Subject: Pneumatic hand and wrist rehabilitation glove

Hello,

We supply home-therapy equipment to a large medical manufacturer, which reopens our prices every year. It wants a pneumatic rehabilitation glove for the right hand, with a tabletop pump unit, for stroke patients who can't open a clenched hand. We expect 10,000 sets a year. Works cost should stay under 80 US dollars a set.

Each digit must be exercised alone or with the others: knuckle 0 to 70°, middle joint 0 to 90°, end joint 0 to 50°, both thumb joints 0 to 50°. The wrist moves 30° each way with a relaxed hand of 0.4 kg. A stiff finger pulls shut with 3 N at its pad, and the glove must hold it straight. One finger should close within 2 s, four within 8 s.

On the reference hand a long finger's pad lies 94 mm ahead of the knuckle, and the middle joint 48 mm ahead of it. End joint, middle joint and knuckle turn 5, 6 and 11 mm under the skin of the back. The enclosed hand form gives the other digits. A helper has to get the glove onto a clenched hand, and it must take in 20 mm at palm and forearm.

The glove may weigh 300 g, the set 1 kg. The unit, without hoses, must fit a case pocket of 150 x 160 x 70 mm. It should run two hours on the 7.4 V lithium packs that our depots stock, drawing 8 W on average, and charge from our 9 V adapter (5.5 x 2.1 mm plug).

Air supply must stay below 150 kPa without relying on electronics. On stop or power loss every digit must go slack, whatever the software does. IEC 60601-1 and 60601-1-11 apply. We want 200,000 strokes per finger.

We mould plastics and sew in house. Around us are machine shops, foundries, sheet-metal and wire firms, extruders, rubber and foam converters, printers, electronics assemblers and catalogue dealers.

Regards,
Purchasing

The designer's answer:

**Opening the clenched finger sets the size**

The hard case is holding a finger straight, not bending it. A pull of 3 N at the pad, 94 mm from the knuckle, asks 3 x 0.094 = 0.282 N m. The middle joint sees only 3 x 0.046 = 0.138 N m.

The wearer's own bones are the hinges, so the glove needs no bearings. It needs something along the back of each digit that pushes to bend it and pulls to straighten it.

A rigid cylinder could pull hard enough, but a fist lengthens the line over the back by about 75 mm, and a rod that long can't follow three joints. A smooth tube follows them, but doesn't shorten under vacuum. A return spring of 12 N would then eat most of a 17 N push. A bellows does both jobs, so each digit gets a chain of folds.

**Bellows diameter against vacuum**

The bellows' axis lies 11 mm above the cloth. With 2 mm of cloth, the levers are 18, 19 and 24 mm at end joint, middle joint and knuckle. The knuckle therefore asks 0.282 / 0.024 = 11.8 N.

Folds of 17.5 mm over a 10 mm root have a mean diameter of 13.4 mm within the walls, or 142 mm². At -85 kPa they pull with 12.0 N, which gives 0.289 N m. Folds of 16 mm would give 126 mm² and 0.257 N m, too little. A vacuum of 80 kPa would also fall short, at 0.272 N m. So the pump has two stages and reaches -95 kPa, and the sensor holds -85.

At +120 kPa the same area pushes with 17 N. I allow 4 N for stretching folds, spine and cloth at a quarter of the bend, which leaves 13 N x 24 mm = 0.31 N m at the knuckle.

**Folds that make a fist**

A full fist takes 24 x 1.22 + 19 x 1.57 + 18 x 0.87 = 75 mm of stroke. Six groups of four folds share it at 3.1 mm a fold. The little finger has five groups and the thumb four.

Each digit's tube is one piece, closed at the tip. Separate bellows between the rings would add five joints that can leak to every long finger.

The tubes are blow moulded in a PP-based elastomer with cured EPDM in it. Injection moulding would mean stripping a 9.2 mm root over a 17 mm core, a stretch of 85 %. Blowing thins the wall from 0.4 mm at the roots to 0.25 mm at the crests.

**Keeping the tube on the finger**

A free bellows under pressure bows off the finger. Rings at 18 mm pitch hold it down. Loose caps and rings would be 27 pieces a glove, each to be placed. Moulded in TPE on one strip per digit, they are five. Under each group of folds the strip has a window that leaves two rails about 2 mm wide, so it stretches with the cloth. Only the soles of cap and rings are cemented down.

**The wrist rides on the finger chains**

A wrist channel of its own would add a valve, an outlet, a hose and more bellows. The cost aim decides against it. The four finger chains run on over the wrist to the cuff instead, each with three long bellows of 16 mm. The thumb has one. Thirteen collars join the bellows, and five inlet collars take the hoses.

The long bellows' 131 mm² pulls with 11.1 N at -85 kPa. The four levers add up to about 90 mm, so the wrist gets about 1.0 N m when straight. A relaxed hand needs 0.4 x 9.81 x 0.07 = 0.27 N m. The price is that the wrist always moves with the fingers.

Where the line between collars isn't straight, the bellows are blown with their arch. Collars are TPE mouldings with sewing flanges.

**A glove that opens**

Hand wrap and cuff are each one flat panel of 3 mm loop-faced foam that laps on the palm side, so the glove opens there. The digits have 2 mm knit-faced backs with pockets sewn on.

Straps of 20 mm webbing run through rings. A tail moves twice as far as its strap tightens, so taking in 20 mm moves it 40 mm. Loop tapes of 60 mm on the cuff strap and 80 mm on the hand strap leave the hook enough to grip. Wrap, cuff and pockets are laser cut. Most other cloth pieces come off dies.

**One pump, both directions**

Separate pressure and vacuum pumps are simple to pipe, but a second 170 g pump, even without the 32 g of reversing valves, brings the set from 900 to 1,038 g. One pump with two three-way valves gives both directions and costs less.

A bank of six valves serves the five digits and the exhaust. All six are open at rest, so cutting the current vents every chain. The stop key has its own touch chip and latch, which cut pump and coils whatever the controller does. The rear switch cuts the battery supply. A spring-loaded relief valve opens at 135 kPa.

**The tabletop unit**

The housing is two ABS mouldings with mostly 2.4 mm walls. The five outlets sit in an apron of the base, so the top lifts off without pulling a tube. They are turned in brass with M5 threads and nickel plated. The pump sits in a rubber sleeve under a steel clamp, and the battery under a foam-lined steel strap.

A 3.5 inch display and ten touch keys lie behind a polycarbonate face. Pump, battery, switch and charging leads each have a plug of a different series, so none fits another's socket.

**Hoses**

Five 4 x 2.5 mm polyurethane hoses run as a ribbon to barbed couplers near the cuff, where 6 x 4 mm glove hoses take over. At 135 kPa the air pushes a glove hose out with 0.135 x 28 = 3.8 N. A seat 7 mm deep and 0.5 mm tight should hold several times that.

**Sewing first, air last**

Wrap and cuff are bound and joined, then the digit backs go on. Collars are sewn down while empty, and the spines cemented. Pockets and straps follow. After the last seam each tube is drawn through its rings and snapped into cap and collar. The long bellows are squeezed short and snapped in, and each chain is leak tested. A damaged bellows can be replaced without unpicking the collars.

The unit is built upward from the base. Four screws from below close it.

**Check against the brief**

- Digits alone or together: a valve for each provides it, but a finger driven alone also turns the wrist, with about 14 N x 22 mm = 0.3 N m; to be tested. Whether the wrist may follow is a question to the buyer, still open; if not, it needs a brace.
- Joint ranges of the digits: stroke provided; to be tested. In a full fist only about 5 N of push is left, by estimate.
- Holding 3 N straight: to be tested. On paper the knuckle has 0.289 against 0.282 N m, only 2 % in hand; the pump's limit gives 0.32, but thin walls may buckle there. If the pull falls short, the folds must grow. The little finger has 0.265 against 0.228, the thumb base 0.253 against 0.162.
- Wrist, 30° each way: to be tested. With the hand up, the tightest folds keep about 1.28 mm each and close at 1.2. The long bellows may bow from about 70 kPa, and the slanting chains also push the wrist sideways. For 120 kPa the bellows need guides, which aren't in the model yet; the side force must be worked out.
- Speed: to be tested. A chain takes 60 mL; at half the pump's 5 L/min that is 1.4 s, and 5.8 s for four.
- Putting on, and 20 mm of take-in: the straps allow it; a clenched hand is to be tested.
- Mass: by estimate, glove 250 of 300 g, set 900 of 1,000 g; to be weighed.
- Unit size: met, 124 x 139 x 62 mm over barbs and switch.
- Two hours at 8 W: 7.4 x 2.6 / 8 = 2.4 h; the mean draw is to be tested.
- Pack and adapter: 7.4 V and a 5.5 x 2.1 mm socket fit them; a full charge to 8.4 V from 9 V is to be tested.
- Air below 150 kPa: relief set to 135 kPa; its rise at full flow is to be tested.
- Slack on stop or power loss: provided by the open valves and the separate latch; to be tested.
- 200,000 strokes: to be tested, also with a fist held shut under vacuum. Walls a tenth thin may buckle near 91 kPa, close to the working vacuum and under the pump's 95, so a least wall must be fixed before tooling.
- IEC 60601-1 and 60601-1-11: to be tested, and missed on paper at altitude. The latter's range goes down to 70 kPa of air pressure, where even a full vacuum gives the knuckle 0.24 of its 0.282 N m. Either the folds grow, or the buyer, who hasn't answered yet, takes a stated altitude limit.
- 80 dollars: not costed. The single pump, shared wrist drive and one-piece tubes and spines serve it.

Two more weak spots: a digit forced round with over 20 N may part a seam, and the spine's mould needs a slender core pin. The seam needs reinforcing, and the pin's bending must be worked out.

design.py (build123d, millimetres) builds the pieces and their assembly, and ends with product, the parts list, where each made piece names the folder of its shop programs. Its other words: bodies: what moves as one, the first standing still; joins: how the copies of a body hold; joints: a tree, each at 0 in the pose drawn; cables: drawn only; order: each copy with the way it comes from, and how far; show: about six seconds of the product at work; stands: false if it is held, hung or bolted down; mounted: what a wall, door or bench holds; slings: cloth or cord fast to two bodies; yearly: how many are made in a year; spec: the ratings, loads, sizes and flows of such a product; drives: what moves each axis; tools: tool points with their payload. Part 1 of 3:

FILE: design.py
"""Pneumatic hand and wrist rehabilitation glove, right hand, as it is worn, with its tabletop pump unit."""

import functools
import math
from bisect import bisect
from itertools import accumulate, pairwise

from build123d import *


# ---------------------------------------------------------------- the glove
# Arm frame: origin in the wrist, x toward the elbow, y toward the little finger, z out of the back of the hand.
ARM = Pos(46, -64, 125) * Rot(-17, 0, 0)
HAND_TURN = Rot(-20, 0, 0)  # the back of the hand is rolled toward the little finger
CUFF_TURN = Rot(50, 0, 0)  # the forearm is turned against the hand; the cuff's y points to its back

# walls: at the roots and at the crests, where blowing thins them; radii: the inner ones there
NECK_D, NECK_L, NECK_WALL = 10.5, 6, 0.45  # a neck seals on its moulded outside
BEAD_AT, BEAD_H = 3, 0.5  # every open end has a barbed bead, which snaps into a groove of its socket
NOSE_L, NOSE_D, NOSE_TIP_D = 6.5, 7.5, 6  # the closed end of a digit's tube is a barb in the cap
NOSE_BARB_H, NOSE_RADII = 1, (0.2, 0.65)  # its square shoulder locks in a groove of the cap against the vacuum's pull; radii at its root and crest
NECK_GRIP, RING_GRIP, HOSE_GRIP, SEAT_PLAY = 0.5, 0.3, 0.5, 0.05  # across: a neck or nose in its socket, the tube in a ring, a hose in its seat
FINGER_FOLDS = dict(d=17.5, root=10, walls=(0.4, 0.25), radii=(0.3, 0.35), folds=4, pitch=2.9)  # 87 Shore A, E 40 MPa
LONG_FOLDS = dict(d=16, root=NECK_D, walls=(0.4, 0.3), radii=(0.2, 0.3))  # 40 Shore D, E 80 MPa
# Over the hand and the wrist the bellows are longer than the gaps between their collars, and arch there. They are blown with their arch, since no machine bends them afterwards
# Each: folds, pitch, the degrees by which each equal share of its length bends, and those by which its front neck slants to the parison
BOWS = {
    "Index hand bellows": (12, 2.5, (14, 1, -6), 8),
    "Middle hand bellows": (12, 2.7, (19, 3, -19, 9), 9),
    "Ring hand bellows": (9, 3.2, (-28, 29, 29, -13), 8.5),
    "Little hand bellows": (10, 2.4, (21, -2), 12),
    "Thumb root bellows": (9, 3.4, (0, -36, 17), -14),
    "Index wrist bellows": (10, 3, (-14, 30, 0), 6),
    "Middle wrist bellows": (10, 3.3, (1, 15, -4), 7),
    "Short wrist bellows": (8, 3.7, (34, -35), 8),
    "Cuff bellows": (10, 3.4, (0,), 0),
}
LONG_TUBES = {name: dict(LONG_FOLDS, folds=folds, pitch=pitch) for name, (folds, pitch, *_) in BOWS.items()}
LONG_TUBES["Ring hand bellows"]["radii"] = (0.2, 0.33)  # its tight hump wants rounder crests

# Spines and collars, each with its origin on the bellows' axis. A spine is a digit's cap and rings on one strip, of TPE, 60 Shore A; collars are of TPE, 90 Shore A
AXIS_H = 11  # from the cloth to the axis
CAP_L, RING_L, COLLAR_L = 10, 6.4, 15
RING_D, COLLAR_D = 16.4, 16.4
CAP_SHOULDER, CAP_NOSE_D, CAP_NOSE_DROP, CAP_NOSE_W, CAP_RAKE = 2, 8.5, 2.2, 8.5, 16  # ahead of its shoulder a cap tapers: its round top shrinks and sinks, its foot narrows, and its nose overhangs
FOOT_W, STRIP_W, STRIP_T = 14, 13.4, 0.8
CAP_EDGE_R, RING_EDGE, COLLAR_EDGE = 2, 0.8, 0.8
WINDOW_W, WINDOW_R, WINDOW_LAND = 9.4, 1.5, 0.5  # under each group of folds the strip is two rails, which stretch easily
# Collars are sewn on by machine while they are empty: a bar tack across the flange at each end, which lifts with 18 N at most
FLANGE_W, FLANGE_L, FLANGE_T, FLANGE_R, SOLE_DRAFT = 9, 4.5, 1, 3, 0.1
TACK_W, TACK_AT = 7, 1.8  # the stitches run this far from a collar's face
LEAD_IN, SOCKET_D, SOCKET_L, WAY_D = 0.5, NECK_D - NECK_GRIP, NECK_L + 0.3, 9  # the sockets, and the way between those of a collar
CORING_D, CORING_AT = 2, (4.2, -7.4)  # two holes keep the wall of a foot even
INLET_RIM, INLET_RIM_L, INLET_FLARE_L = 0.7, 1, 4
INLET_SEAT, INLET_SEAT_D, INLET_END, INLET_STOP = 7, 8, 2, 0.8  # the sleeve into which the hose is pushed, against a stop
GROUP_L = FINGER_FOLDS["folds"] * FINGER_FOLDS["pitch"]
RING_PITCH = GROUP_L + RING_L
DRAFT, PIN_DRAFT = 1.5, 0.6

# Digits. Digit frame: origin on the cloth under the cap's nose, x toward the wrist.
# collar: the middle of the knuckle collar; turn: spread, droop and roll
# hinges, from the tip inward: x, and the depth of the wearer's joint under the cloth; lean: their roll against the cloth
FINGER_HINGES, DIGIT_MIDDLE = ((33, 7), (58, 8), (106, 13)), 9
DIGITS = {
    "index": dict(collar=(-75, -14.5, 30), turn=(16, 18.5, 6), groups=6, hinges=FINGER_HINGES, lean=0),
    "middle": dict(collar=(-81.5, 11.5, 24.5), turn=(5, 12.5, 18), groups=6, hinges=FINGER_HINGES, lean=4),
    "ring": dict(collar=(-71, 36, 16), turn=(2, 8.5, 24), groups=6, hinges=FINGER_HINGES, lean=8),
    "little": dict(collar=(-67, 51, 2), turn=(-10, 6, 35), groups=5, hinges=((25, 6), (47, 7), (88, 11)), lean=17),
    "thumb": dict(collar=(-53, -50, 16), turn=(35, 37.5, -45), groups=4, hinges=((35, 8), (66, 10)), lean=0),
}
FINGERS = list(DIGITS)[:4]
FINGER_RANGES, THUMB_RANGES = {"end joint": 50, "middle joint": 90, "knuckle": 70}, {"end joint": 50, "base joint": 50}
FINGER_GRASP, THUMB_GRASP = {"end joint": 12, "middle joint": 25, "knuckle": 40}, {"end joint": 20, "base joint": 30}
WRIST_X, WRIST_RISE, WRIST_RANGE = -9, 10, 30  # the axis lies square to the cuff's back, this far from the arm's axis and 19 under the skin

# Behind the knuckles: each bellows, and the roll of its bow about the collar ahead of it (90 is upward). A collar follows each, on the hand's back and then on the cuff
CHAINS = {
    "index": (("Index hand bellows", -65), ("Index wrist bellows", -147), ("Cuff bellows", 0)),
    "middle": (("Middle hand bellows", -15), ("Middle wrist bellows", -89), ("Cuff bellows", 0)),
    "ring": (("Ring hand bellows", -61), ("Short wrist bellows", -30), ("Cuff bellows", 0)),
    "little": (("Little hand bellows", -39), ("Short wrist bellows", -72), ("Cuff bellows", 0)),
    "thumb": (("Thumb root bellows", 45),),
}

# Cloth. Every panel is cut flat, and curves one way at a time between a front and a rear section: (x, y0, y1, z0, z1, fullness: 2 an ellipse, 3 full)
CLOTH_T, WRAP_T, TAPE_T = 2, 3, 1.2
# A digit's back is one panel from the tip to the knuckle. Its pocket is sewn to it along a seam that rises toward the tip, where the two lie flat on each other
# tip, end: x of the back's two ends, with its two sides there; seam: the seam's depth; mouth, depth: x of the pocket's rear edge, and its depth there
FINGER_CLOTH = dict(tip=(3, -13.5, 13.5), end=(110, -9.5, 9.5), seam=5.5, mouth=33, depth=15)
LITTLE_CLOTH = dict(FINGER_CLOTH, end=(FINGER_CLOTH["end"][0] - RING_PITCH, *FINGER_CLOTH["end"][1:]))
THUMB_CLOTH = dict(tip=(2, -9, 13.5), end=(65, -23.5, 9.5), seam=7.5, mouth=50, depth=21)
BACK_R, POCKET_R, SLEEVE_R, SLEEVE_ARC, TIP_ROUND = 4, 5, 11.5, 150, 6
SLEEVE_L, SHORT_SLEEVE_L, SLEEVE_SLOPE, SLEEVE_SCOOP = 22.5, 12, 6, 0.25  # behind a finger's pocket a sleeve runs on, deepening at this angle; toward the seams it is cut back by this share
SLIT_L, SLIT_W = 14, 3.2  # between the two, under the end joint
TONGUE_W, TONGUE_L, TONGUE_R = 14, 20, 2  # a finger's back runs on under the knuckle collar, and is stitched to the hand wrap there
WEB_WING_H, WEB_WING_FRONT, WEB_WING_SWEEP = 22, 74, 14  # the index finger's back runs down into the thumb web
THUMB_BASE_L = 34
# Hand wrap and cuff are one panel each: one end is tucked in, and the other laps over it on the palm side. turns: degrees from y toward z at which the cloth lies flat; tuck: those between which it sinks
# Edges: length along the rear section (or that at x = gauge), and x of the front and the rear edge there
HAND_WRAP = dict(front=(-72, -40.5, 53, -38, 16, 2.2), rear=(-4, -32, 28.5, -31, 33.5, 2), turns=(-140, -100, -60, -15, 30, 62, 86, 108, 135, 175, 220, 260, 300), tuck=(-15, -60), gauge=-55)
HAND_EDGES = ((0, -42, -8), (46, -54, -8), (75, -58, -6), (90, -65, -6), (110, -74, -6), (138, -77, -6), (156, -83, -6), (174, -78, -6), (187, -74, -6), (207, -44, -6), (222, -38, -6), (240, -38, -8), (275, -38, -8))
CUFF_WRAP = dict(front=(2, -28, 33, -29.5, 33, 2), rear=(66, -33.5, 38.5, -34, 34.5, 2), turns=(-155, -110, -65, -20, 20, 60, 100, 150, 205, 250), tuck=(-10, -110))
CUFF_EDGES = ((0, 20, 64), (14, 14, 70), (32, 0, 73), (65, 0, 66), (135, 0, 65), (178, 0, 62), (181, 4, 62), (187, 18, 62), (194, 23, 62), (225, 28, 62), (250, 36, 68))
END_ROUND, END_FLAT = 14, 8  # the round ends of both
CORNER_AT, CORNER_L, CORNER_R, CORNER_FLARE, CORNER_RAKE = (180, 186.5), 15, 6, 40, 15  # ahead of the strap the cuff's front corner stands off: its root along the edge, its length, bend, and angles outward and backward
BINDING_W, BINDING_T = 6, 4
FRONT_BINDING, REAR_BINDING, PALM_BINDINGS = (32, 178), (15, 244), {"outer": (16, 90), "inner": (212, 258)}  # from and to, along the edge
SEAM_D, THREAD_D, ZIGZAG = 1.5, 0.5, (0.6, 3)  # the overlocked edge of a digit; a line of stitches; the swing and step of a zigzag
BOX_STITCHES, BAR_TACK_AT = (((16, 33), (-8, 4)), ((186, 202), (0.5, 10.5))), 58  # on the palm strap, along it and across; along the hand strap
STRAP_ROWS = (0.35, 0.65)  # rows of stitches along the palm strap, behind its pad, as shares of its width
WRAP_HOOK_AT, CUFF_HOOK_AT = (262, -23), (232, 52)  # the hook patch under each lapping end

# Straps. Each lies in the YZ plane of its frame, over wheels (y, z, r).
WEBBING_W, TAB_L = 20, 11
HOOK_W, HOOK_L, HOOK_T, HOOK_R = 18, 25, 0.8, 38  # on loop, a hook patch holds about 45 N; a strap's tail pulls with 10
PILE_T, CUFF_PILE_ARC, HAND_PILE_ARC = 1, (-110, -18), (145, 244)  # loop tape is sewn on each webbing strap between these angles; it runs on past the tail, whose hook moves twice as far as the strap is tightened
RING_WIRE, RING_SPAN = 3, 9  # between the middles of its two bars
RING_PLAY = 2
LOOP_R = RING_WIRE / 2 + TAPE_T / 2
CUFF_STRAP = CUFF_TURN * Pos(29.5, 1.7, 1.2) * Rot(254, 0, 0)
CUFF_STRAP_R, SEWN_TAIL_ARC, FREE_TAIL_ARC = 34.3, 35, 59
HAND_STRAP = CUFF_TURN * Pos(-47.5, 0, 0) * Rot(0, 0, 24.5)
HAND_STRAP_WHEELS = [(11.6, 26.8, 0), (-7.3, 42.5, 14.5), (-15, 46.6, 11), (-37.5, 19, 9), (1.6, 2.4, 47.3)]
HAND_RING_AT, HAND_RING_TURN, HAND_TAIL_END, TAB_TURN = (-9, -48), -28, 200, 12
ANCHOR_AT, ANCHOR_R, ANCHOR_ARC = (-44, -31), 31, 15  # the patch of webbing on which both straps start: x and angle from z on the hand's back, radius and half arc
PALM_STRAP = CUFF_TURN * Pos(-73, -16.5, 34.5) * Rot(0, 0, 136.5) * Rot(0, 29, 0)
# The palm strap's tail drops behind the hand strap and is hooked on the hand wrap there, clear of the cuff
PALM_TAIL_AT, PALM_TAIL_EDGES = 168, (-4, 15)
PALM_TAIL_WHEELS = [(-28.5, -80, -5), (-39, -81.2, 4), (-45.5, -38.2, -HOOK_R - (CLOTH_T + HOOK_T) / 2), (-60.8, -74.6, 0)]
PALM_STRAP_WHEELS = [(-35.5, -4.6, 0), (2, -34.3, -40), (14.6, -1.5, -7), (-14.4, -56.4, -23.3), *PALM_TAIL_WHEELS]
PALM_STRAP_EDGES = ((0, -8, 2), (30, -13, 13), (50, -13, 11.5), (66, -3, 10), (82, -3, 10), (134, -3, 10), (PALM_TAIL_AT, *PALM_TAIL_EDGES), (186, *PALM_TAIL_EDGES))  # length along it, and its two edges
PAD_AT, PAD_L, PAD_T = 102, 42, 1  # the sleeve that pads it in the palm

# Hoses
WORKING_PRESSURE, RELIEF_PRESSURE = 120, 135  # kPa; the sensor holds the first, and the relief valve opens at the second
WORKING_VACUUM, VACUUM_RESERVE = 85, 10  # kPa; the sensor holds the first, that far short of the pump's limit
# N of a bellows' push that go into stretching folds, spine and cloth at a quarter of the bend. In a full fist they take 12 of a digit's 17 N, and the 5 that are left press its tip on with 3 N
STRETCH_FORCE, WRIST_STRETCH_FORCE = 4, 1.5
DIGIT_STROKE, WRIST_STROKE = 1.5, 5
GLOVE_HOSE_D, GLOVE_HOSE_BORE, GLOVE_HOSE_L = 6, 4, 33
HOSE_D, HOSE_BORE = 4, 2.5
BARB_NECK, BARB_CREST = 0.4, 0.8  # across, over the hose's bore
SWELL_L = 6  # a hose swells over its barb
COUPLER_D, COUPLER_T, COUPLER_BARB_L = 7.5, 3, 8
THUMB_HOSE_OVER = Pos(34, -8, 44) * Rot(0, -8, 18)  # it lies loose over the cuff
THUMB_COUPLER = Pos(95, 12.5, 39.5) * Rot(0, 6, 20)
# The ribbon of five hoses, from the unit to the glove: place, heading, climb and twist
RIBBON = [((214, 130, 2.2), -23, 0, 0), ((285, 88, 2.2), -42, 0, 0), ((325, 22, 28), -88, 32, 30), ((298, -28, 88), -160, 36, 70), ((236, -32, 122), 180, 12, 90)]

# ---------------------------------------------------------------- the pump unit
UNIT = Pos(98, 213, 0) * Rot(0, 0, 48.5)
UNIT_W, UNIT_D, UNIT_H, UNIT_R = 124, 128, 62, 24
SEAM_Z, BASE_Z, WALL = 7, 2.5, 2.4
TOP_EDGE_R, BASE_EDGE_R = 10, 4
LIP_H, LIP_T, PLAY = 2.5, 1.2, 0.2  # the base's lip locates the top shell
PANEL_W, PANEL_D, PANEL_R, PANEL_T, PANEL_TAPE_T = 101, 108, 11, 1, 0.3
RECESS_Z = UNIT_H - PANEL_T - PANEL_TAPE_T
CEILING_Z, FLOOR_Z = RECESS_Z - 2, BASE_Z + WALL
SCREEN_W, SCREEN_D, SCREEN_Y = 75, 50.5, 13.5  # the window for the 73.4 x 49 active area of a 3.5 inch panel
DISPLAY_W, DISPLAY_D, DISPLAY_T, DISPLAY_X, FLEX_ROOM = 85, 55.5, 3, 2.8, 2  # its driver ledge and flex lie on the short edge at +x, so it sits off centre
KEYS = [(20 * k, y) for y in (-26, -44) for k in range(-2, 3)]  # five digits; plus, minus, power, stop, pause
STOP_KEY = KEYS[-2]
KEY_D, KEY_SQUEEZE, DISPLAY_PAD = 9, 1, (60, 36, 8)
OUTLET_PITCH, OUTLET_Z = 16.5, 16
OUTLETS = [OUTLET_PITCH * k for k in range(-2, 3)]  # thumb first
APRON_W, APRON_Z, APRON_T, APRON_INSET, APRON_DRAFT, SHUT_OFF = 81, 22, 2.6, 0.4, 0.5, 5  # the base carries the outlets, so the top shell lifts off without a tube
OUTLET_THREAD, OUTLET_AF, OUTLET_HEX_L, OUTLET_THREAD_L, OUTLET_BARB_L, OUTLET_BORE = 5, 8, 2.5, 9.2, 4.5, 1.8  # M5; barbs for 4 x 2.5 hose
THREAD_PITCH, OUTLET_RELIEF, THREAD_DEPTH, OUTLET_NUT, JACK_NUT = 0.8, 1.6, 0.6, (8, 4.7), (13, 4)  # nuts: across flats, height
LOCK_RING = (7.5, 1.5)  # of the outlet's nut
SWITCH_X, JACK_X, REAR_Z, SWITCH_CUT, JACK_THREAD = 20, -20, 44, (19.2, 13), 8  # 21 x 15 rocker; 5.5 x 2.1 socket, M8 x 1
SCREW_D, SCREW_L, SCREW_HEAD_D, PILOT_D, SCREW_HOLE_D, BOSS_D, BOSS_H = 2.9, 9.5, 5.5, 2.4, 3.3, 5.8, 8.5
PILOT_L, BOSS_CORE_D, BOSS_WEB, ROOT_R = 9.2, 3, 1.5, 0.6  # tall bosses are cored from below too
CORNERS = [(x, y) for x in (-48, 48) for y in (-50, 50)]
TOWER_Z, TOWER_CAP, TOWER_BORE, TOWER_WALL = 47, 2, 6.4, 1.5
PRY_NOTCH = (12, 3, 0.8)  # at the rear of the seam; it also clears the top shell's gate
FEET, FOOT_D, FOOT_H, FOOT_RECESS = [(x, y) for x in (-34, 34) for y in (-51, 51)], 10, 3, 0.5
VENTS, VENT_SIZE = [(x, 35) for x in (18, 23, 28, 33, 38)], (22, 2)

# Boards, each about its own middle
BOARD_T, BOARD_HOLE_D = 1.6, 3.2
CONTROL_BOARD, CONTROL_AT = (92, 99, 6), (0, 0, CEILING_Z - BOSS_H)  # parts downward, key pads upward
CONTROL_HOLES = [(x, y) for x in (-30, 30) for y in (-35, 45.5)]
POWER_BOARD, POWER_AT = (80, 46, 2), (3, -26, 25)
POWER_HOLES = [(-27.75, -19), (19.5, -19), (-36, 19), (36, 19)]
# JST plugs with their sockets. Each series: pitch, width past the end pins, depth, mated height, and the middle of the body off the row of pins
PLUG_SERIES = {"PH": (2, 3.9, 4.5, 8, 0.55), "XH": (2.5, 4.9, 5.75, 9.8, 0.5), "EH": (2.5, 5, 3.8, 8.1, 0.3), "ZH": (1.5, 3, 3.5, 5.6, 0.45)}
# Series, ways, place on the board and turn. No two on a board are alike, so no lead fits another's socket
POWER_PLUGS = {
    "battery": ("XH", 2, -35, 7, 90), "switch": ("PH", 2, -16, 19.5, 0), "charge": ("ZH", 2, -27.25, 19.5, 0), "pump": ("EH", 2, 36, 9, 90),
    "bank": ("PH", 7, 1, 19.5, 0), "reversing": ("PH", 3, 22, 19.5, 0), "link": ("PH", 16, -3, -19.5, 0),
}
CONTROL_PLUG = ("PH", 16, 0, -14, 180)
FLEX_SOCKET_AT, FLEX_SOCKET, FLEX_T = (-41, SCREEN_Y), (5.6, 10, 2), 0.3  # 12 ways at 0.5 mm
SENSOR_AT, SENSOR = (29.5, -10.6), (12, 12, 6.5)  # XGZP6899D, with two barbs on its side; the one at -y takes the hose, the other is open to the room
SENSOR_PORT_Y, SENSOR_PORT_Z, SENSOR_PORT_L, SENSOR_BARB = 2, 3.5, 6.5, (2.4, 3)
WIRE_D, WIRE_Z = 1.1, 41.5  # 24 AWG; the wires cross over the pump at this height
CHARGE_WIRE_D = 1  # 26 AWG, the thickest that a JST ZH contact takes
SLACK = ((-28, 32, -90), (-20, 24, 0), (28, 24, 0), (33, 19, -90), (28, 14, 180), (-4, 14, 180))  # x, y and heading of the loop in the top shell's leads
LINK_FOLD = ((-40, 45, 0), (-25, 45, 0), (-21.5, 41.5, -90), (-25, 38, 180), (-36, 38, 180), (-39.5, 34.5, -90), (-36, 31, 0), (-20, 34.5, 0))  # y, z and climb
RIB_T, SADDLE_RIBS, SADDLE_W, SADDLE_H, GUSSET = 1.5, (-6, 6), 26, 13, (12, 18)
BATTERY_RIBS, BATTERY_STOP_W = ((16, 30), (-28, 9)), 12  # middle and length of those at its sides, and the stop at each end

# Bought units on the base
PUMP_AT, MOTOR_D, MOTOR_L = (-8, 34, 22), 28, 44  # the motor's face, on its axis
CRANKCASE, HEAD_L, PUMP_PORT_Y, PORT_HEIGHTS, PORT_L = (26, 37, 28), 13, -29, (14, 29), 5
SECOND_HEAD, TRANSFER_D = (24, 24, 8), 4  # the second stage, and the ducts to it and back
SLEEVE_X, PUMP_SLEEVE_L, PUMP_SLEEVE_T, PUMP_SLEEVE_GRIP = 4, 18, 2.5, 0.5
CLAMP_W, CLAMP_T, STRAP_T, CLAMP_SPAN, CLAMP_CORNER, BATTERY_CORNER, FLANGE_END, SQUEEZE = 12, 1.2, 1, 22.5, 3.5, 3.5, 3.6, 0.3
BANK_AT, BANK_STATIONS, BANK_PITCH, BANK_H, MANIFOLD_D, COIL_L, BANK_PORT_Z = (2.5, -20.5), 6, 10.5, 15, 9, 13, 16
BANK_END_L, BANK_SIDE_PORTS = 2, ((2.3, 8), (2.3, 16.8), (-1.3, 12.4))  # its end plate, with the barbs for pump inlet, pump outlet and sensor
BANK_EARS = [(-36, 0), (33, -10)]  # the second stands ahead of the manifold, clear of the hoses on these barbs
EXHAUST_STATION = 3
RELIEF_Z, RELIEF_D, RELIEF_L, RELIEF_THREAD_L, RELIEF_PORT_L = 11, 7, 16, 4, 6  # the relief valve is screwed, M5, into the bank's common line
TWIN_AT, TWIN_SIZE, TWIN_EARS = (25, 5), (22, 13, 31), [(-2, 11), (8, 11)]
BATTERY_X, BATTERY, BATTERY_VOLTS = -47.5, (19, 68, 37), 7.4
BATTERY_PAD_W, BATTERY_PAD_T, BATTERY_PAD_SQUEEZE, BATTERY_SPAN = 16, 1.5, 0.4, 41  # foam lines the strap, over the top and both ends of the pack
EAR_Z, EAR_T, EAR_D = FLOOR_Z + BOSS_H, 1.6, 7


# ================================================================ shapes that several pieces share
def even(rows, step):
    """Rows at even steps, on curves that pass through the given ones and never overshoot them."""
    steps = [math.dist(a, b) for a, b in pairwise(rows)]
    rates = [[(v - u) / h for u, v in zip(a, b)] for (a, b), h in zip(pairwise(rows), steps)]
    slopes = [rates[0], *([2 * p * q / (p + q) if p * q > 0 else 0 for p, q in zip(a, b)] for a, b in pairwise(rates)), rates[-1]]
    out = []
    for k, h in enumerate(steps):
        count = math.ceil(h / step)
        for t in (i / count for i in range(count)):
            out.append(tuple((1 + 2 * t) * (1 - t) ** 2 * a + t * (1 - t) ** 2 * h * p + t * t * (3 - 2 * t) * b + t * t * (t - 1) * h * q for a, b, p, q in zip(rows[k], rows[k + 1], slopes[k], slopes[k + 1])))
    return [*out, rows[-1]]


def course(wheels):
    """The line of a band that runs over wheels (x, y, r): r > 0 turns it left, r < 0 right, 0 is an end or a sharp corner."""
    runs = []
    for (x0, y0, r0), (x1, y1, r1) in pairwise(wheels):
        way = math.atan2(y1 - y0, x1 - x0) - math.asin((r1 - r0) / math.hypot(x1 - x0, y1 - y0))
        left = Vector(-math.sin(way), math.cos(way))
        runs.append(Edge.make_line(Vector(x0, y0) - left * r0, Vector(x1, y1) - left * r1))
    edges = runs[:1]
    for (a, b), wheel in zip(pairwise(runs), wheels[1:]):
        edges += [Edge.make_tangent_arc(a @ 1, a % 1, b @ 0), b] if wheel[2] else [b]
    return edges


def station(edges, s):
    """Point and direction at the length s along a course."""
    for edge in edges[:-1]:
        if s <= edge.length:
            break
        s -= edge.length
    else:
        edge = edges[-1]
    return edge @ min(s / edge.length, 1), edge % min(s / edge.length, 1)


def length(wheels):
    return sum(e.length for e in course(wheels))


def sheet(lines, thickness):
    """Cloth through straight lines that run across it: (one end, the other end, normal)."""
    steps = [0, *accumulate(math.hypot((b[0] - a[0]).length, (b[1] - a[1]).length) for a, b in pairwise(lines))]
    rails = [Edge.make_spline([line[end] + line[2] * (face * thickness / 2) for line in lines], parameters=steps) for end, face in ((0, 1), (1, 1), (1, -1), (0, -1))]
    sides = [Face.make_surface_from_curves(a, b) for a, b in zip(rails, rails[1:] + rails[:1])]
    ends = [Face(Wire.make_polygon([rail @ u for rail in rails])) for u in (0, 1)]
    return Solid(Shell(sides + ends)).fix()


def band(wheels, thickness, pattern):
    """Flat cloth laid along a course in the YZ plane. pattern: its flat shape as (length along the course, x0, x1)."""
    edges = course(wheels)
    places = [station(edges, s) for s, _, _ in pattern]
    return sheet([(Vector(x0, p.X, p.Y), Vector(x1, p.X, p.Y), Vector(0, -t.Y, t.X)) for (_, x0, x1), (p, t) in zip(pattern, places)], thickness)


class Drape:
    """The middle of a flat cloth that is laid round X, over a front and a rear section. It lies flat at each of turns, and bends between them at radius or less.
    lines: its straight lines (front end, rear end, outward normal); runs: their lengths along the rear section, or that at x = gauge; bends: (middle line, degrees, radius)."""

    def __init__(self, front, rear, turns, thickness, radius=math.inf, leads=(END_FLAT, END_FLAT), tuck=None, gauge=None):
        self.stations = x0, x1 = front[0], rear[0]
        flats = []
        for turn in turns:
            sunk = min(max((turn - tuck[0]) / (tuck[1] - tuck[0]), 0), 1) if tuck else 0
            near, far = (self.reach(section, turn) - thickness / 2 - (thickness + HOOK_T) * sunk for section in (front, rear))
            flats.append(Plane((x0, *polar(near, turn)), z_dir=((near - far) / (x1 - x0), *polar(1, turn))))
        creases = [self.meeting(a, b, 0) for a, b in pairwise(flats)]
        widths = [math.inf, *(min((q - p).length for p, q in zip(a, b)) for a, b in pairwise(creases)), math.inf]
        self.lines, self.bends = [], []
        for (a, b), room in zip(pairwise(flats), pairwise(widths)):
            angle = a.z_dir.get_angle(b.z_dir)
            most = (min(room) - thickness) / 2 / math.tan(math.radians(angle / 2))
            r = radius if radius <= most else math.floor(most)
            ends, steps = self.meeting(a, b, r), math.ceil(angle / 5)
            self.bends.append((len(self.lines) + steps, angle, r))
            normals = [a.z_dir.rotate(Axis((0, 0, 0), ends[1] - ends[0]), angle * k / steps / 2) for k in range(2 * steps + 1)]
            self.lines += [(*self.between(ends[0] + n * r, ends[1] - ends[0]), n) for n in normals]
        first, last = ((a + run, b + run, n) for (a, b, n), run in ((self.lines[0], Vector(0, *polar(leads[0], turns[0] - 90))), (self.lines[-1], Vector(0, *polar(leads[1], turns[-1] + 90)))))
        self.lines, self.bends = [first, *self.lines, last], [(k + 1, *rest) for k, *rest in self.bends]
        gauged = [b if gauge is None else a + (b - a) * ((gauge - x0) / (x1 - x0)) for a, b, _ in self.lines]
        self.runs = [0, *accumulate((b - a).length for a, b in pairwise(gauged))]
        self.length = self.runs[-1]

    @staticmethod
    def reach(section, turn):
        """How far a section reaches toward that angle."""
        (_, y0, y1, z0, z1, n), (y, z) = section, polar(0.5, turn)
        power = n / (n - 1)
        return (y0 + y1) * y + (z0 + z1) * z + (abs((y1 - y0) * y) ** power + abs((z1 - z0) * z) ** power) ** (1 / power)

    def meeting(self, a, b, depth):
        """The ends of the line that lies so deep under two flats."""
        line = a.offset(-depth).intersect(b.offset(-depth))
        return self.between(line.position, line.direction)

    def between(self, at, towards):
        """Where a straight line meets the two sections."""
        return [at + towards * ((x - at.X) / towards.X) for x in self.stations]

    def blend(self, lines, s, x):
        """The point at the length s and at x, among those lines, and the normal there."""
        k = min(max(bisect(self.runs, s), 1), len(lines) - 1)
        share = (s - self.runs[k - 1]) / (self.runs[k] - self.runs[k - 1])
        a, b, normal = (p + (q - p) * share for p, q in zip(lines[k - 1], lines[k]))
        return a + (b - a) * ((x - self.stations[0]) / (self.stations[1] - self.stations[0])), normal.normalized()

    def at(self, s, x):
        return self.blend(self.lines, s, x)[0]

    def place(self, s, x):
        """z points out of the cloth, and x along its straight line."""
        at, normal = self.blend(self.lines, s, x)
        return Plane(at, x_dir=self.at(s, x + 1) - at, z_dir=normal).location

    def cloth(self, thickness, pattern):
        """pattern: the panel's shape as (length along the rear section, x0, x1)."""
        with BuildPart() as panel:
            add(sheet([(self.at(s, x0), *self.blend(self.lines, s, x1)) for s, x0, x1 in pattern], thickness))
        return panel.part


def strip(wheels, thickness, width):
    """Tape of one width laid along a course in the YZ plane."""
    edges = course(wheels)
    faces = []
    for side in (1, -1):
        ends = [e @ u + (e % u).rotate(Axis.Z, 90) * (side * thickness / 2) for e, u in ((edges[0], 0), (edges[-1], 1))]
        faces.append(course([(ends[0].X, ends[0].Y, 0), *((y, z, r - side * thickness / 2) for y, z, r in wheels[1:-1]), (ends[1].X, ends[1].Y, 0)]))
    edge = Wire([*faces[0], *faces[1], Edge.make_line(faces[0][0] @ 0, faces[1][0] @ 0), Edge.make_line(faces[0][-1] @ 1, faces[1][-1] @ 1)])
    with BuildPart() as tape:
        with BuildSketch(Plane.YZ):
            add(Face(edge))
        extrude(amount=width / 2, both=True)
    return tape.part


def polar(radius, angle, centre=(0, 0)):
    return centre[0] + radius * math.cos(math.radians(angle)), centre[1] + radius * math.sin(math.radians(angle))


def hoop(radius, start, end, centre=(0, 0), lead=1.5):
    """The course of a band round a circle, from one angle to the other, with a short straight at each end."""
    a, b = polar(lead, start - 90, polar(radius, start, centre)), polar(lead, end + 90, polar(radius, end, centre))
    return [(*a, 0), (*centre, radius), (*b, 0)]


# ================================================================ bellows, spines and collars
def bead(d, long, tip_d):
    """A barbed end as (length from the folds, radius, bend): its shoulder, round crest and taper."""
    return [(BEAD_AT, d / 2, 0), (BEAD_AT + 1.1 * BEAD_H, d / 2, -BEAD_H), (long, tip_d / 2, 0)]


def nose_barb(wall):
    """The closed end in the same terms, that far under its skin: its square shoulder, round crest, taper and tip."""
    (root, crest), shank, tip = NOSE_RADII, NOSE_D / 2, NOSE_L - wall
    return [(BEAD_AT - root, shank + root, root + wall), (BEAD_AT + SEAT_PLAY + crest, shank + NOSE_BARB_H - crest, wall - crest), (tip, (NOSE_TIP_D - wall) / 2, 0), (tip, 0, 0)]


def bellows_skin(d, root, walls, radii, folds, pitch, groups=1, closed=False, inner=False, more=(0, 0)):
    """Half section inside a bellows' outer or inner skin. The folds start at x = 0; more lengthens the open ends."""
    at_root, at_crest, at_neck = (*walls, NECK_WALL) if inner else (0, 0, 0)
    ends, wheels = {(0, 0): NOSE_D if closed else NECK_D, (groups - 1, 2 * folds): NECK_D}, []
    for group in range(groups):
        for k in range(2 * folds + 1):
            x, floor = group * RING_PITCH + k * pitch / 2, ends.get((group, k), root) / 2 - (at_root if 0 < k < 2 * folds else at_neck)
            wheels.append((x, d / 2 - radii[1] - walls[1], at_crest - radii[1] - walls[1]) if k % 2 else (x, floor + radii[0] + at_root, radii[0] + at_root))
    neck = bead(NECK_D - 2 * at_neck, NECK_L, SOCKET_D - 2 * at_neck)
    front, rear = (neck + [(NECK_L + run, neck[-1][1], 0)] * bool(run) for run in more)
    if closed:
        front = nose_barb(at_neck)
    wheels = [*((-run, *rest) for run, *rest in reversed(front)), *wheels, *((wheels[-1][0] + run, *rest) for run, *rest in rear)]
    corners = [wheels[-1], (wheels[-1][0], 0, 0), (wheels[0][0], 0, 0), *wheels[: not closed]]
    return Face(Wire(course(wheels) + course(corners)))


# A digit's tube is one piece, from its closed nose to the knuckle collar
GROUPS = {"finger": DIGITS["index"]["groups"], "little finger": DIGITS["little"]["groups"], "thumb": DIGITS["thumb"]["groups"]}
TUBES = {name: dict(FINGER_FOLDS, groups=count, closed=True) for name, count in GROUPS.items()}


def bellows_wall(sizes):
    with BuildSketch() as wall:
        add(bellows_skin(**sizes))
        add(bellows_skin(**sizes, inner=True, more=(1, 1)), mode=Mode.SUBTRACT)
    return wall.sketch


def bellows(sizes):
    """A bellows as it is blown."""
    with BuildPart() as tube:
        revolve(bellows_wall(sizes), Axis.X)
    return tube.part


def free_length(name):
    return math.prod(BOWS[name][:2])


def from_neck(name, s):
    """The place at the length s along a long bellows, from the root of its front neck. It arches in its XY plane."""
    bends = BOWS[name][2]
    place, share = Pos(min(s, 0), 0, 0), free_length(name) / len(bends)
    for k, bend in enumerate(bends):
        run = min(max(s - k * share, 0), share)
        half = bend * run / share / 2
        chord = run * math.sin(math.radians(half)) / math.radians(half) if half else run
        place = place * Rot(0, 0, half) * Pos(chord, 0, 0) * Rot(0, 0, half)
    return place * Pos(max(s - free_length(name), 0), 0, 0)


def on_bow(name, s):
    """The same in the piece's own frame, whose x runs with the parison through both necks."""
    return Rot(0, 0, -BOWS[name][3]) * from_neck(name, s)


def arched(name, section):
    """A half section laid round a long bellows' axis: crests, roots and necks are revolved square to the arch, and its flanks are lofted between them."""
    folds, pitch = BOWS[name][:2]
    faces = []
    for edge in section.edges().filter_by(lambda edge: edge.center().Y > NECK_WALL):
        ends = edge @ 0, edge @ 1
        stations = [min(max(round(2 * at.X / pitch), 0), 2 * folds) * pitch / 2 for at in ends]
        frames = [on_bow(name, s) * Pos(-s, 0, 0) for s in stations]
        if stations[0] == stations[1]:
            faces.append(frames[0] * Face.revolve(edge, 360, Axis.X))
        else:
            faces.append(Face.make_surface_from_curves(*(frame * Edge.make_circle(at.Y, Plane.YZ.offset(at.X)) for frame, at in zip(frames, ends))))
    return Solid(Shell(faces)).fix()


def bowed(name):
    """A long bellows. Two parallel knives trim its necks."""
    necks = on_bow(name, -NECK_L), on_bow(name, free_length(name) + NECK_L)
    front, rear = (neck.position.X + inward * (SOCKET_D / 2 * abs(neck.x_axis.direction.Y) + SEAT_PLAY) for neck, inward in zip(necks, (1, -1)))
    with BuildPart() as tube:
        add(arched(name, bellows_wall(LONG_TUBES[name])))
        split(bisect_by=Plane.YZ.offset(front))
        split(bisect_by=Plane.YZ.offset(rear), keep=Keep.BOTTOM)
    return tube.part


def make_finger_bellows():
    return bellows(TUBES["finger"])


def make_little_finger_bellows():
    return bellows(TUBES["little finger"])


def make_thumb_bellows():
    return bellows(TUBES["thumb"])


def make_index_hand_bellows():
    return bowed("Index hand bellows")


def make_middle_hand_bellows():
    return bowed("Middle hand bellows")


def make_ring_hand_bellows():
    return bowed("Ring hand bellows")


def make_little_hand_bellows():
    return bowed("Little hand bellows")


def make_thumb_root_bellows():
    return bowed("Thumb root bellows")


def make_index_wrist_bellows():
    return bowed("Index wrist bellows")


def make_middle_wrist_bellows():
    return bowed("Middle wrist bellows")


def make_short_wrist_bellows():
    return bowed("Short wrist bellows")


def make_cuff_bellows():
    return bowed("Cuff bellows")


def arch(x, d, less=0.0, drop=0.0, wide=FOOT_W):
    """A holder's section at x: round on top, its sides running down to the foot. less: what the draft takes all round."""
    r, foot, low = d / 2 - less, wide / 2 - less, -AXIS_H + min(less, SOLE_DRAFT)
    edges = course([(foot, low, 0), (0, -drop, r), (-foot, low, 0), (foot, low, 0)])
    return Plane.YZ.offset(x) * Face(Wire(edges))


def drawn(run):
    """What the draft takes over that length."""
    return run * math.tan(math.radians(DRAFT))


def bore(corners):
    with BuildPart() as hole:
        with BuildSketch():
            Polygon((corners[0][0], 0), *corners, (corners[-1][0], 0), align=None)
        revolve(axis=Axis.X)
    return hole.part


def rim(face):
    """The edges of a holder's end face, but for the one on the cloth."""
    return [e for e in face.edges() if e.center().Z > 1 - AXIS_H]


def side_view(corners):
    """The room that a spine's mould leaves on one side of its parting, within that outline."""
    with BuildPart() as room:
        with BuildSketch(Plane.XZ):
            Polygon(*corners, align=None)
        extrude(amount=RING_D, taper=PIN_DRAFT)
    return room.part


def half_ring():
    """Its rear face lies at x = 0."""
    with BuildPart() as ring:
        extrude(arch(SEAT_PLAY, RING_D), RING_L + 2 * SEAT_PLAY, dir=(-1, 0, 0))
        chamfer([e for face in ring.faces().filter_by(Plane.YZ) for e in rim(face)], RING_EDGE)
        add(side_view([(-RING_L, -AXIS_H), (0, -AXIS_H), (0, AXIS_H), (-RING_L, AXIS_H)]), mode=Mode.INTERSECT)
    return ring.part


def half_cap():
    """The tapered nose on a fingertip. Its rear face lies at x = 0."""
    nose, rake = CAP_NOSE_D / 2 - CAP_NOSE_DROP + PLAY, math.tan(math.radians(CAP_RAKE))
    with BuildPart() as cap:
        loft([arch(SEAT_PLAY, RING_D - RING_EDGE), arch(-RING_EDGE / 2, RING_D), arch(-CAP_SHOULDER, RING_D), arch(-CAP_L - SEAT_PLAY, CAP_NOSE_D, 0, CAP_NOSE_DROP, CAP_NOSE_W)], ruled=True)
        split(bisect_by=Plane((-CAP_L - SEAT_PLAY, 0, nose), z_dir=(1, 0, rake)))
        fillet(rim(cap.faces().sort_by(Axis.X)[0]), CAP_EDGE_R)
        add(side_view([((nose + AXIS_H) * rake - CAP_L, -AXIS_H), (0, -AXIS_H), (0, AXIS_H), ((nose - AXIS_H) * rake - CAP_L, AXIS_H)]), mode=Mode.INTERSECT)
    return cap.part


def rings(name):
    """The rear face of each ring, from that of the cap."""
    return [k * RING_PITCH for k in range(1, GROUPS[name])]


def spine_bore(end):
    """The blind socket in the cap, with the groove for the tube's barb, and the bore through the rings."""
    deep, nose, wide = NOSE_L + PLAY, (NOSE_D - NECK_GRIP) / 2, (FINGER_FOLDS["root"] - RING_GRIP) / 2
    groove = [(-BEAD_AT - NOSE_BARB_H, nose + NOSE_BARB_H), (PLAY - BEAD_AT, nose + NOSE_BARB_H), (PLAY - BEAD_AT, nose - drawn(BEAD_AT))]
    return bore([(-deep, nose - drawn(deep)), *groove, (-LEAD_IN, nose), (wide - nose - LEAD_IN, wide), (end, wide)])


def windows(name):
    """The steel that opens the strip under each group of folds. The last window is open, and its rails pass the knuckle collar's flange."""
    long = GROUP_L - 2 * WINDOW_LAND
    with BuildPart() as steel:
        with BuildSketch(Plane.XY.offset(-AXIS_H - PLAY)):
            with Locations(*[(x + GROUP_L / 2, 0) for x in (0, *rings(name))], (rings(name)[-1] + GROUP_L, 0)):
                RectangleRounded(long, WINDOW_W, WINDOW_R)
        extrude(amount=STRIP_T + 2 * PLAY, taper=DRAFT)
    return steel.part


def spine(name):
    """The cap, and a ring between each two groups of folds, on one strip."""
    low, top, end = -AXIS_H, STRIP_T - AXIS_H, rings(name)[-1] + GROUP_L - PLAY
    with BuildPart() as moulding:
        with BuildSketch(Plane.XZ):
            Polygon((-CAP_SHOULDER, low), (end, low), (end, top), (-CAP_SHOULDER, top), align=None)
        extrude(amount=STRIP_W / 2, taper=PIN_DRAFT)
        add([half_cap(), *(Pos(x, 0, 0) * half_ring() for x in rings(name))])
        mirror(about=Plane.XZ)
        add([spine_bore(end), windows(name)], mode=Mode.SUBTRACT)
    return moulding.part


def make_finger_spine():
    return spine("finger")


def make_little_finger_spine():
    return spine("little finger")


def make_thumb_spine():
    return spine("thumb")


def socket(mouth, way):
    """Corners of a socket, from its mouth inward: lead-in, lip, the groove for the bead, and its taper."""
    corners = [(0, LEAD_IN), (LEAD_IN, 0), (BEAD_AT - PLAY, 0), (BEAD_AT, BEAD_H), (BEAD_AT + 2 * BEAD_H - PLAY, BEAD_H), (SOCKET_L, 0)]
    return [(mouth + way * run, SOCKET_D / 2 + rise) for run, rise in corners]


def flange(face, way):
    """The sewing flange at a collar's face, drafted to its end, with round corners."""
    with BuildPart() as tab:
        with BuildSketch(Plane.YZ.offset(face - way)):
            with Locations((0, SOLE_DRAFT + FLANGE_T / 2 - AXIS_H)):
                RectangleRounded(FLANGE_W, FLANGE_T, FLANGE_T / 3)
        extrude(amount=FLANGE_L + 2, dir=(way, 0, 0), taper=PIN_DRAFT)
        with BuildSketch():
            with Locations((face, 0)):
                RectangleRounded(2 * FLANGE_L, FLANGE_W + PLAY, FLANGE_R)
        extrude(amount=-AXIS_H, mode=Mode.INTERSECT)
    return tab.part


def coring(*stations, parting):
    """The two holes in a foot, drafted away from the parting."""
    ends = [(x, CORING_D / 2 + drawn(abs(x - parting)) / 2) for x in sorted({*stations, parting})]
    return [Pos(0, side * CORING_AT[0], CORING_AT[1]) * bore(ends) for side in (-1, 1)]


def make_collar():
    """Its two ends are alike, so it goes on either way."""
    half = COLLAR_L / 2
    with BuildPart() as collar:
        loft([arch(-half, COLLAR_D, drawn(half) / 2), arch(0, COLLAR_D), arch(half, COLLAR_D, drawn(half) / 2)], ruled=True)
        chamfer([e for face in collar.faces().filter_by(Plane.YZ) for e in rim(face)], COLLAR_EDGE)
        add([flange(-half, -1), flange(half, 1)])
        stop_ring = [(SOCKET_L - half, WAY_D / 2), (half - SOCKET_L, WAY_D / 2)]
        add([bore(socket(-half, 1) + stop_ring + socket(half, -1)[::-1]), *coring(-half, half, parting=0)], mode=Mode.SUBTRACT)
    return collar.part

def make_inlet_collar():
    half, hose, seat = COLLAR_L / 2, (GLOVE_HOSE_D - HOSE_GRIP) / 2, COLLAR_L / 2 - INLET_SEAT
    with BuildPart() as collar:
        loft([arch(-half, COLLAR_D, drawn(half) / 2), arch(half - INLET_FLARE_L, COLLAR_D), arch(half - INLET_RIM_L, COLLAR_D + 2 * INLET_RIM, -0.01), arch(half, COLLAR_D + INLET_RIM, 0.2)], ruled=True)
        chamfer(rim(collar.faces().sort_by(Axis.X)[0]), COLLAR_EDGE)
        add([flange(-half, -1), flange(half, 1)])
        sleeve_wall = [(half - INLET_END, SOCKET_D / 2), (half - INLET_END, INLET_SEAT_D / 2), (seat - INLET_STOP, INLET_SEAT_D / 2 - drawn(INLET_SEAT - INLET_END))]
        hose_seat = [(seat - INLET_STOP, GLOVE_HOSE_BORE / 2), (seat, GLOVE_HOSE_BORE / 2), (seat, hose), (half - LEAD_IN, hose), (half, hose + LEAD_IN)]
        add([bore(socket(-half, 1) + sleeve_wall + hose_seat), *coring(-half, half, parting=half - INLET_RIM_L)], mode=Mode.SUBTRACT)
    return collar.part


# ================================================================ cloth
def sides(cloth, x):
    """The two sides of a digit's cloth at x."""
    (x0, *near), (x1, *far) = cloth["tip"], cloth["end"]
    return [a + (b - a) * (x - x0) / (x1 - x0) for a, b in zip(near, far)]


def back_drape(cloth, wing=0):
    """Over the back of a digit, from seam to seam. wing: how much further it hangs on the thumb's side."""
    lead = cloth["seam"] - CLOTH_T / 2 - BACK_R
    return Drape(*((*cloth[end], -cloth["depth"], 0, 2) for end in ("tip", "end")), (0, 90, 180), CLOTH_T, BACK_R, (lead, lead + wing))


def pocket_drape(cloth):
    """Under a digit's tip, from seam to seam."""
    high = 2 * (cloth["depth"] - cloth["seam"])
    sections = [(x, *sides(cloth, x), -depth, high - depth, 2) for x, depth in ((cloth["tip"][0], CLOTH_T), (cloth["mouth"], cloth["depth"]))]
    lie = *sections, range(180, 361, 45), CLOTH_T, POCKET_R
    lead = max(-cloth["seam"] - Drape(*lie).lines[1][1].Z, 0) + PLAY
    return Drape(*lie, (lead, lead))


def to_seam(drape, cloth, rows):
    """A pattern from rows (length along the section, x of the rear edge): each line starts where it meets the seam, and the tip is cut round."""
    (tip, y0, y1), pattern = cloth["tip"], []
    for s, end in rows:
        front, rear = drape.at(s, tip), drape.at(s, cloth["mouth"])
        over = front.Z + CLOTH_T / 2, rear.Z + cloth["seam"]
        run = (cloth["mouth"] - tip) * over[0] / (over[0] - over[1])
        pattern.append((s, tip + math.hypot(run, TIP_ROUND * ((2 * front.Y - y0 - y1) / (y1 - y0)) ** 2), end))
    return [(s, x0, x1) for s, x0, x1 in pattern if x1 - x0 > CLOTH_T]


def finger_back(cloth, wing=0):
    """From the tip to the hand wrap's edge, with a tongue that runs on over it."""
    drape, edge = back_drape(cloth, wing), cloth["end"][0]
    whole, end = drape.length - wing, edge + TONGUE_L
    side = (whole - TONGUE_W) / 2
    half = [(0, edge), (side - TONGUE_R, edge), (side, edge + TONGUE_R), (side + TONGUE_R / 2, end - TONGUE_R), (side + 1.5 * TONGUE_R, end)]
    pattern = to_seam(drape, cloth, even(half + [(whole - s, x) for s, x in reversed(half)], 0.5))
    if wing:
        sweep = [(whole + PLAY + (wing - PLAY) * (1 - math.cos(t)), WEB_WING_FRONT + WEB_WING_SWEEP * math.sin(t), edge) for t in map(math.radians, range(0, 91, 15))]
        pattern += even([pattern[-1], *sweep], 1.5)[1:]
    return drape, CLOTH_T, pattern


def thumb_back():
    drape = back_drape(THUMB_CLOTH)
    return drape, CLOTH_T, to_seam(drape, THUMB_CLOTH, even([(s, THUMB_CLOTH["end"][0]) for s in (0, drape.length)], 0.5))


def pocket(cloth):
    drape = pocket_drape(cloth)
    return drape, CLOTH_T, to_seam(drape, cloth, even([(s, cloth["mouth"]) for s in (0, drape.length)], 0.3))


def sleeve(long):
    """The round palm side of a finger behind its pocket. Its front edge is hollowed for the slit, and its sides run up to the seam."""
    x, depth, seam = (FINGER_CLOTH[size] for size in ("mouth", "depth", "seam"))
    r = SLEEVE_R + CLOTH_T / 2
    sections = [(end, -r, r, -low, 2 * r - low, 2) for end, low in ((x, depth), (x + long, depth + long * math.tan(math.radians(SLEEVE_SLOPE))))]
    drape, pattern = Drape(*sections, (270 - SLEEVE_ARC / 2, 270 + SLEEVE_ARC / 2), CLOTH_T, SLEEVE_R, (seam, seam)), []
    for s, in even([(0,), (drape.length,)], 0.4):
        front, rear = (drape.at(s, end).Z + seam for end in (x, x + long))
        slit = SLIT_W * math.cos(math.pi * min(abs(s - drape.length / 2) / SLIT_L, 0.5)) ** 1.5
        pattern.append((s, x + max(slit, long * front / (front - rear)), x + long * (1 - SLEEVE_SCOOP * (2 * s / drape.length - 1) ** 4)))
    return drape, CLOTH_T, even([(s, x0, x1) for s, x0, x1 in pattern if x1 - x0 > CLOTH_T], 0.5)


def round_ended(drape, edges):
    """The pattern of a wrap, with the corners at both its ends cut round."""
    fine, pattern, last = even(edges, 0.15), [], None
    for s, x0, x1 in fine[1:-1]:
        inset = END_ROUND - math.sqrt(END_ROUND**2 - max(END_ROUND - min(s - fine[0][0], fine[-1][0] - s), 0) ** 2)
        inset *= min((x1 - x0) / END_ROUND / 2.4, 1)
        ends = drape.at(s, x0 + inset), drape.at(s, x1 - inset)
        if not last or max((a - b).length for a, b in zip(ends, last)) > 1.5:
            pattern.append((s, x0 + inset, x1 - inset))
            last = ends
    return pattern


def front_binding(drape, pattern, start, end):
    return drape, BINDING_T, [(s, x0 - BINDING_W, x0) for s, x0, _ in pattern if start <= s <= end]


HAND_DRAPE, CUFF_DRAPE = Drape(**HAND_WRAP, thickness=WRAP_T), Drape(**CUFF_WRAP, thickness=WRAP_T)
HAND_PATTERN, CUFF_PATTERN = round_ended(HAND_DRAPE, HAND_EDGES), round_ended(CUFF_DRAPE, CUFF_EDGES)
PANELS = {  # how each lies, its thickness and its pattern
    "Index back": finger_back(FINGER_CLOTH, WEB_WING_H), "Finger back": finger_back(FINGER_CLOTH), "Little finger back": finger_back(LITTLE_CLOTH), "Thumb back": thumb_back(),
    "Fingertip pocket": pocket(FINGER_CLOTH), "Thumb pocket": pocket(THUMB_CLOTH), "Finger sleeve": sleeve(SLEEVE_L), "Little finger sleeve": sleeve(SHORT_SLEEVE_L),
    "Hand wrap": (HAND_DRAPE, WRAP_T, HAND_PATTERN), "Cuff": (CUFF_DRAPE, WRAP_T, CUFF_PATTERN),
    "Inner palm binding": front_binding(HAND_DRAPE, HAND_PATTERN, *PALM_BINDINGS["inner"]), "Outer palm binding": front_binding(HAND_DRAPE, HAND_PATTERN, *PALM_BINDINGS["outer"]),
    "Front binding": front_binding(CUFF_DRAPE, CUFF_PATTERN, *FRONT_BINDING),
    "Rear binding": (CUFF_DRAPE, BINDING_T, [(s, x1, x1 + BINDING_W) for s, _, x1 in CUFF_PATTERN if REAR_BINDING[0] <= s <= REAR_BINDING[1]]),
}


def panel(name):
    drape, thickness, pattern = PANELS[name]
    return drape.cloth(thickness, pattern)


def make_index_back():
    return panel("Index back")


def make_finger_back():
    return panel("Finger back")


def make_little_finger_back():
    return panel("Little finger back")


def make_thumb_back():
    return panel("Thumb back")


def make_fingertip_pocket():
    return panel("Fingertip pocket")


def make_thumb_pocket():
    return panel("Thumb pocket")


def make_finger_sleeve():
    return panel("Finger sleeve")


def make_little_finger_sleeve():
    return panel("Little finger sleeve")


def make_hand_wrap():
    return panel("Hand wrap")


def make_inner_palm_binding():
    return panel("Inner palm binding")


def make_outer_palm_binding():
    return panel("Outer palm binding")


def make_front_binding():
    return panel("Front binding")


def make_rear_binding():
    return panel("Rear binding")


CORNER_ROOT = [min(CUFF_PATTERN, key=lambda row: abs(row[0] - s))[:2] for s in CORNER_AT]
CORNER_COURSE = [(-WRAP_T / 2, 0, 0), (WRAP_T / 2, CORNER_R, CORNER_R), (*polar(CORNER_L, CORNER_FLARE, polar(CORNER_R, CORNER_FLARE - 90, (WRAP_T / 2, CORNER_R))), 0)]
CORNER_W = (CUFF_DRAPE.at(*CORNER_ROOT[1]) - CUFF_DRAPE.at(*CORNER_ROOT[0])).length
CORNER_ROWS = [(CORNER_L * math.sin(t), CORNER_W / 2 * math.cos(t)) for t in map(math.radians, range(0, 81, 4))]
CORNER_PATTERN = [(s, *(side * half - s * math.tan(math.radians(CORNER_RAKE)) for side in (-1, 1))) for s, half in CORNER_ROWS]


def make_cuff():
    a, b = (CUFF_DRAPE.place(*end) for end in CORNER_ROOT)
    root = Plane((a.position + b.position) / 2, x_dir=b.position - a.position, z_dir=a.z_axis.direction)
    with BuildPart() as cuff:
        add(panel("Cuff"))
        add(root * Rot(0, 0, 180) * band(CORNER_COURSE, WRAP_T - SEAT_PLAY, CORNER_PATTERN))
    return cuff.part


THUMB_BASE_COURSE = [(TONGUE_W / 2, -CLOTH_T / 2, 0), (THUMB_CLOTH["end"][1] + 9, -8 - CLOTH_T / 2, 8), (THUMB_CLOTH["end"][1] + 1, -10, 0)]


def make_thumb_base():
    return strip(THUMB_BASE_COURSE, CLOTH_T, THUMB_BASE_L)


# ================================================================ straps and hoses
def cuff_strap_course():
    """Round the cuff; each end passes through the ring and lies back on the outside. The first is sewn down, the other is hooked."""
    y, z = CUFF_STRAP_R + LOOP_R + 0.2, RING_SPAN / 2
    sewn, hooked = CUFF_STRAP_R + TAPE_T + 0.1, CUFF_STRAP_R + TAPE_T + PILE_T + HOOK_T
    first, last = polar(2, SEWN_TAIL_ARC + 90, polar(sewn, SEWN_TAIL_ARC)), polar(2, -FREE_TAIL_ARC - 90, polar(hooked, -FREE_TAIL_ARC))
    return [(*first, 0), (0, 0, -sewn), (y, z, -LOOP_R), (0, 0, CUFF_STRAP_R), (y, -z, -LOOP_R), (0, 0, -hooked), (*last, 0)]


def hand_strap_course():
    """From the back of the hand over the thumb's bellows and round the palm, then through the ring and back onto itself."""
    *centre, r = HAND_STRAP_WHEELS[-1]
    tail = r + TAPE_T + PILE_T + HOOK_T
    end = polar(2, HAND_TAIL_END - 90, polar(tail, HAND_TAIL_END, centre))
    return [*HAND_STRAP_WHEELS, (*polar(-RING_SPAN / 2, HAND_RING_TURN, HAND_RING_AT), -LOOP_R), (*centre, -tail), (*end, 0)]


def pile_course(wheels, arc):
    """On the outside of webbing that runs over these wheels, from an angle on the first to one on the last."""
    hoops = [hoop(r + (TAPE_T + PILE_T) / 2, *arc, centre) for *centre, r in wheels]
    return [hoops[0][0], *(wheel for _, wheel, _ in hoops), hoops[-1][-1]]


CUFF_STRAP_COURSE, HAND_STRAP_COURSE = cuff_strap_course(), hand_strap_course()
TAB_COURSE = [(TAB_L, LOOP_R, 0), (0, 0, LOOP_R), (TAB_L, LOOP_R - TAPE_T - 0.2, 0)]
HOOK_ARC = math.degrees((HOOK_L / 2 - 1.5) / HOOK_R)
HOOK_COURSE = hoop(HOOK_R, -HOOK_ARC, HOOK_ARC, (-HOOK_R, 0))
CUFF_PILE_COURSE = pile_course([(0, 0, CUFF_STRAP_R)], CUFF_PILE_ARC)
HAND_PILE_COURSE = pile_course(HAND_STRAP_WHEELS[-2:], HAND_PILE_ARC)
PAD_R, PAD_SIDE = (CLOTH_T + PAD_T) / 2, (PALM_STRAP_EDGES[4][2] - PALM_STRAP_EDGES[4][1]) / 2
PAD_COURSE = [(0.2, PAD_R, 0), (PAD_SIDE, 0, -PAD_R), (-PAD_SIDE, 0, -PAD_R), (-0.2, PAD_R, 0)]
CUFF_RING = CUFF_STRAP * Pos(0, CUFF_STRAP_COURSE[2][0], 0) * Rot(90, 0, 0)
HAND_RING = HAND_STRAP * Pos(0, *HAND_RING_AT) * Rot(HAND_RING_TURN, 0, 0)
ANCHOR_COURSE = hoop(ANCHOR_R, 90 - ANCHOR_ARC, 90 + ANCHOR_ARC, (0, -ANCHOR_R))


def palm_strap_pattern():
    rows = [*PALM_STRAP_EDGES, (length(PALM_STRAP_WHEELS), *PALM_STRAP_EDGES[-1][1:])]
    blend = [(k / 8, (1 - math.cos(math.pi * k / 8)) / 2) for k in range(8)]
    return [(a[0] + (b[0] - a[0]) * f, a[1] + (b[1] - a[1]) * g, a[2] + (b[2] - a[2]) * g) for a, b in pairwise(rows) for f, g in blend] + rows[-1:]


def make_cuff_strap():
    return strip(CUFF_STRAP_COURSE, TAPE_T, WEBBING_W)


def make_hand_strap():
    return strip(HAND_STRAP_COURSE, TAPE_T, WEBBING_W)


def make_strap_anchor():
    return strip(ANCHOR_COURSE, TAPE_T, WEBBING_W)


def make_ring_tab():
    return strip(TAB_COURSE, TAPE_T, WEBBING_W)


def make_palm_strap():
    root, (x0, x1) = station(course(PALM_STRAP_WHEELS), PALM_TAIL_AT)[0], PALM_TAIL_EDGES
    with BuildPart() as cloth:
        add(band(PALM_STRAP_WHEELS, CLOTH_T, [row for row in palm_strap_pattern() if row[0] <= PALM_TAIL_AT]))
        add(Pos((x0 + x1) / 2, 0, 0) * strip([(root.X, root.Y, 0), *PALM_TAIL_WHEELS], CLOTH_T, x1 - x0))
    return cloth.part


def make_palm_pad():
    return strip(PAD_COURSE, PAD_T, PAD_L)


def make_hook_patch():
    return strip(HOOK_COURSE, HOOK_T, HOOK_W)


def make_cuff_loop_tape():
    return strip(CUFF_PILE_COURSE, PILE_T, HOOK_W)


def make_hand_loop_tape():
    return strip(HAND_PILE_COURSE, PILE_T, HOOK_W)


def make_strap_ring():
    with BuildPart() as ring:
        with BuildSketch():
            RectangleRounded(WEBBING_W + RING_PLAY + 2 * RING_WIRE, RING_SPAN + RING_WIRE, RING_WIRE + 0.8)
            RectangleRounded(WEBBING_W + RING_PLAY, RING_SPAN - RING_WIRE, 0.8, mode=Mode.SUBTRACT)
        extrude(amount=RING_WIRE / 2, both=True)
        fillet(ring.edges().group_by(Axis.Z)[0] + ring.edges().group_by(Axis.Z)[-1], RING_WIRE / 2 - 0.1)
    return ring.part


def make_glove_hose():
    with BuildPart() as hose:
        with BuildSketch(Plane.YZ):
            Circle(GLOVE_HOSE_D / 2)
            Circle(GLOVE_HOSE_BORE / 2, mode=Mode.SUBTRACT)
        extrude(amount=GLOVE_HOSE_L)
    return hose.part


def barb(start, long, hose_bore):
    """Corners (along, radius) of a hose barb, from its root to its tip."""
    neck, middle = (hose_bore + BARB_NECK) / 2, start + long / 2
    return [(start, neck), (middle, neck), (middle, (hose_bore + BARB_CREST) / 2), (start + long, hose_bore / 2 - 0.05)]
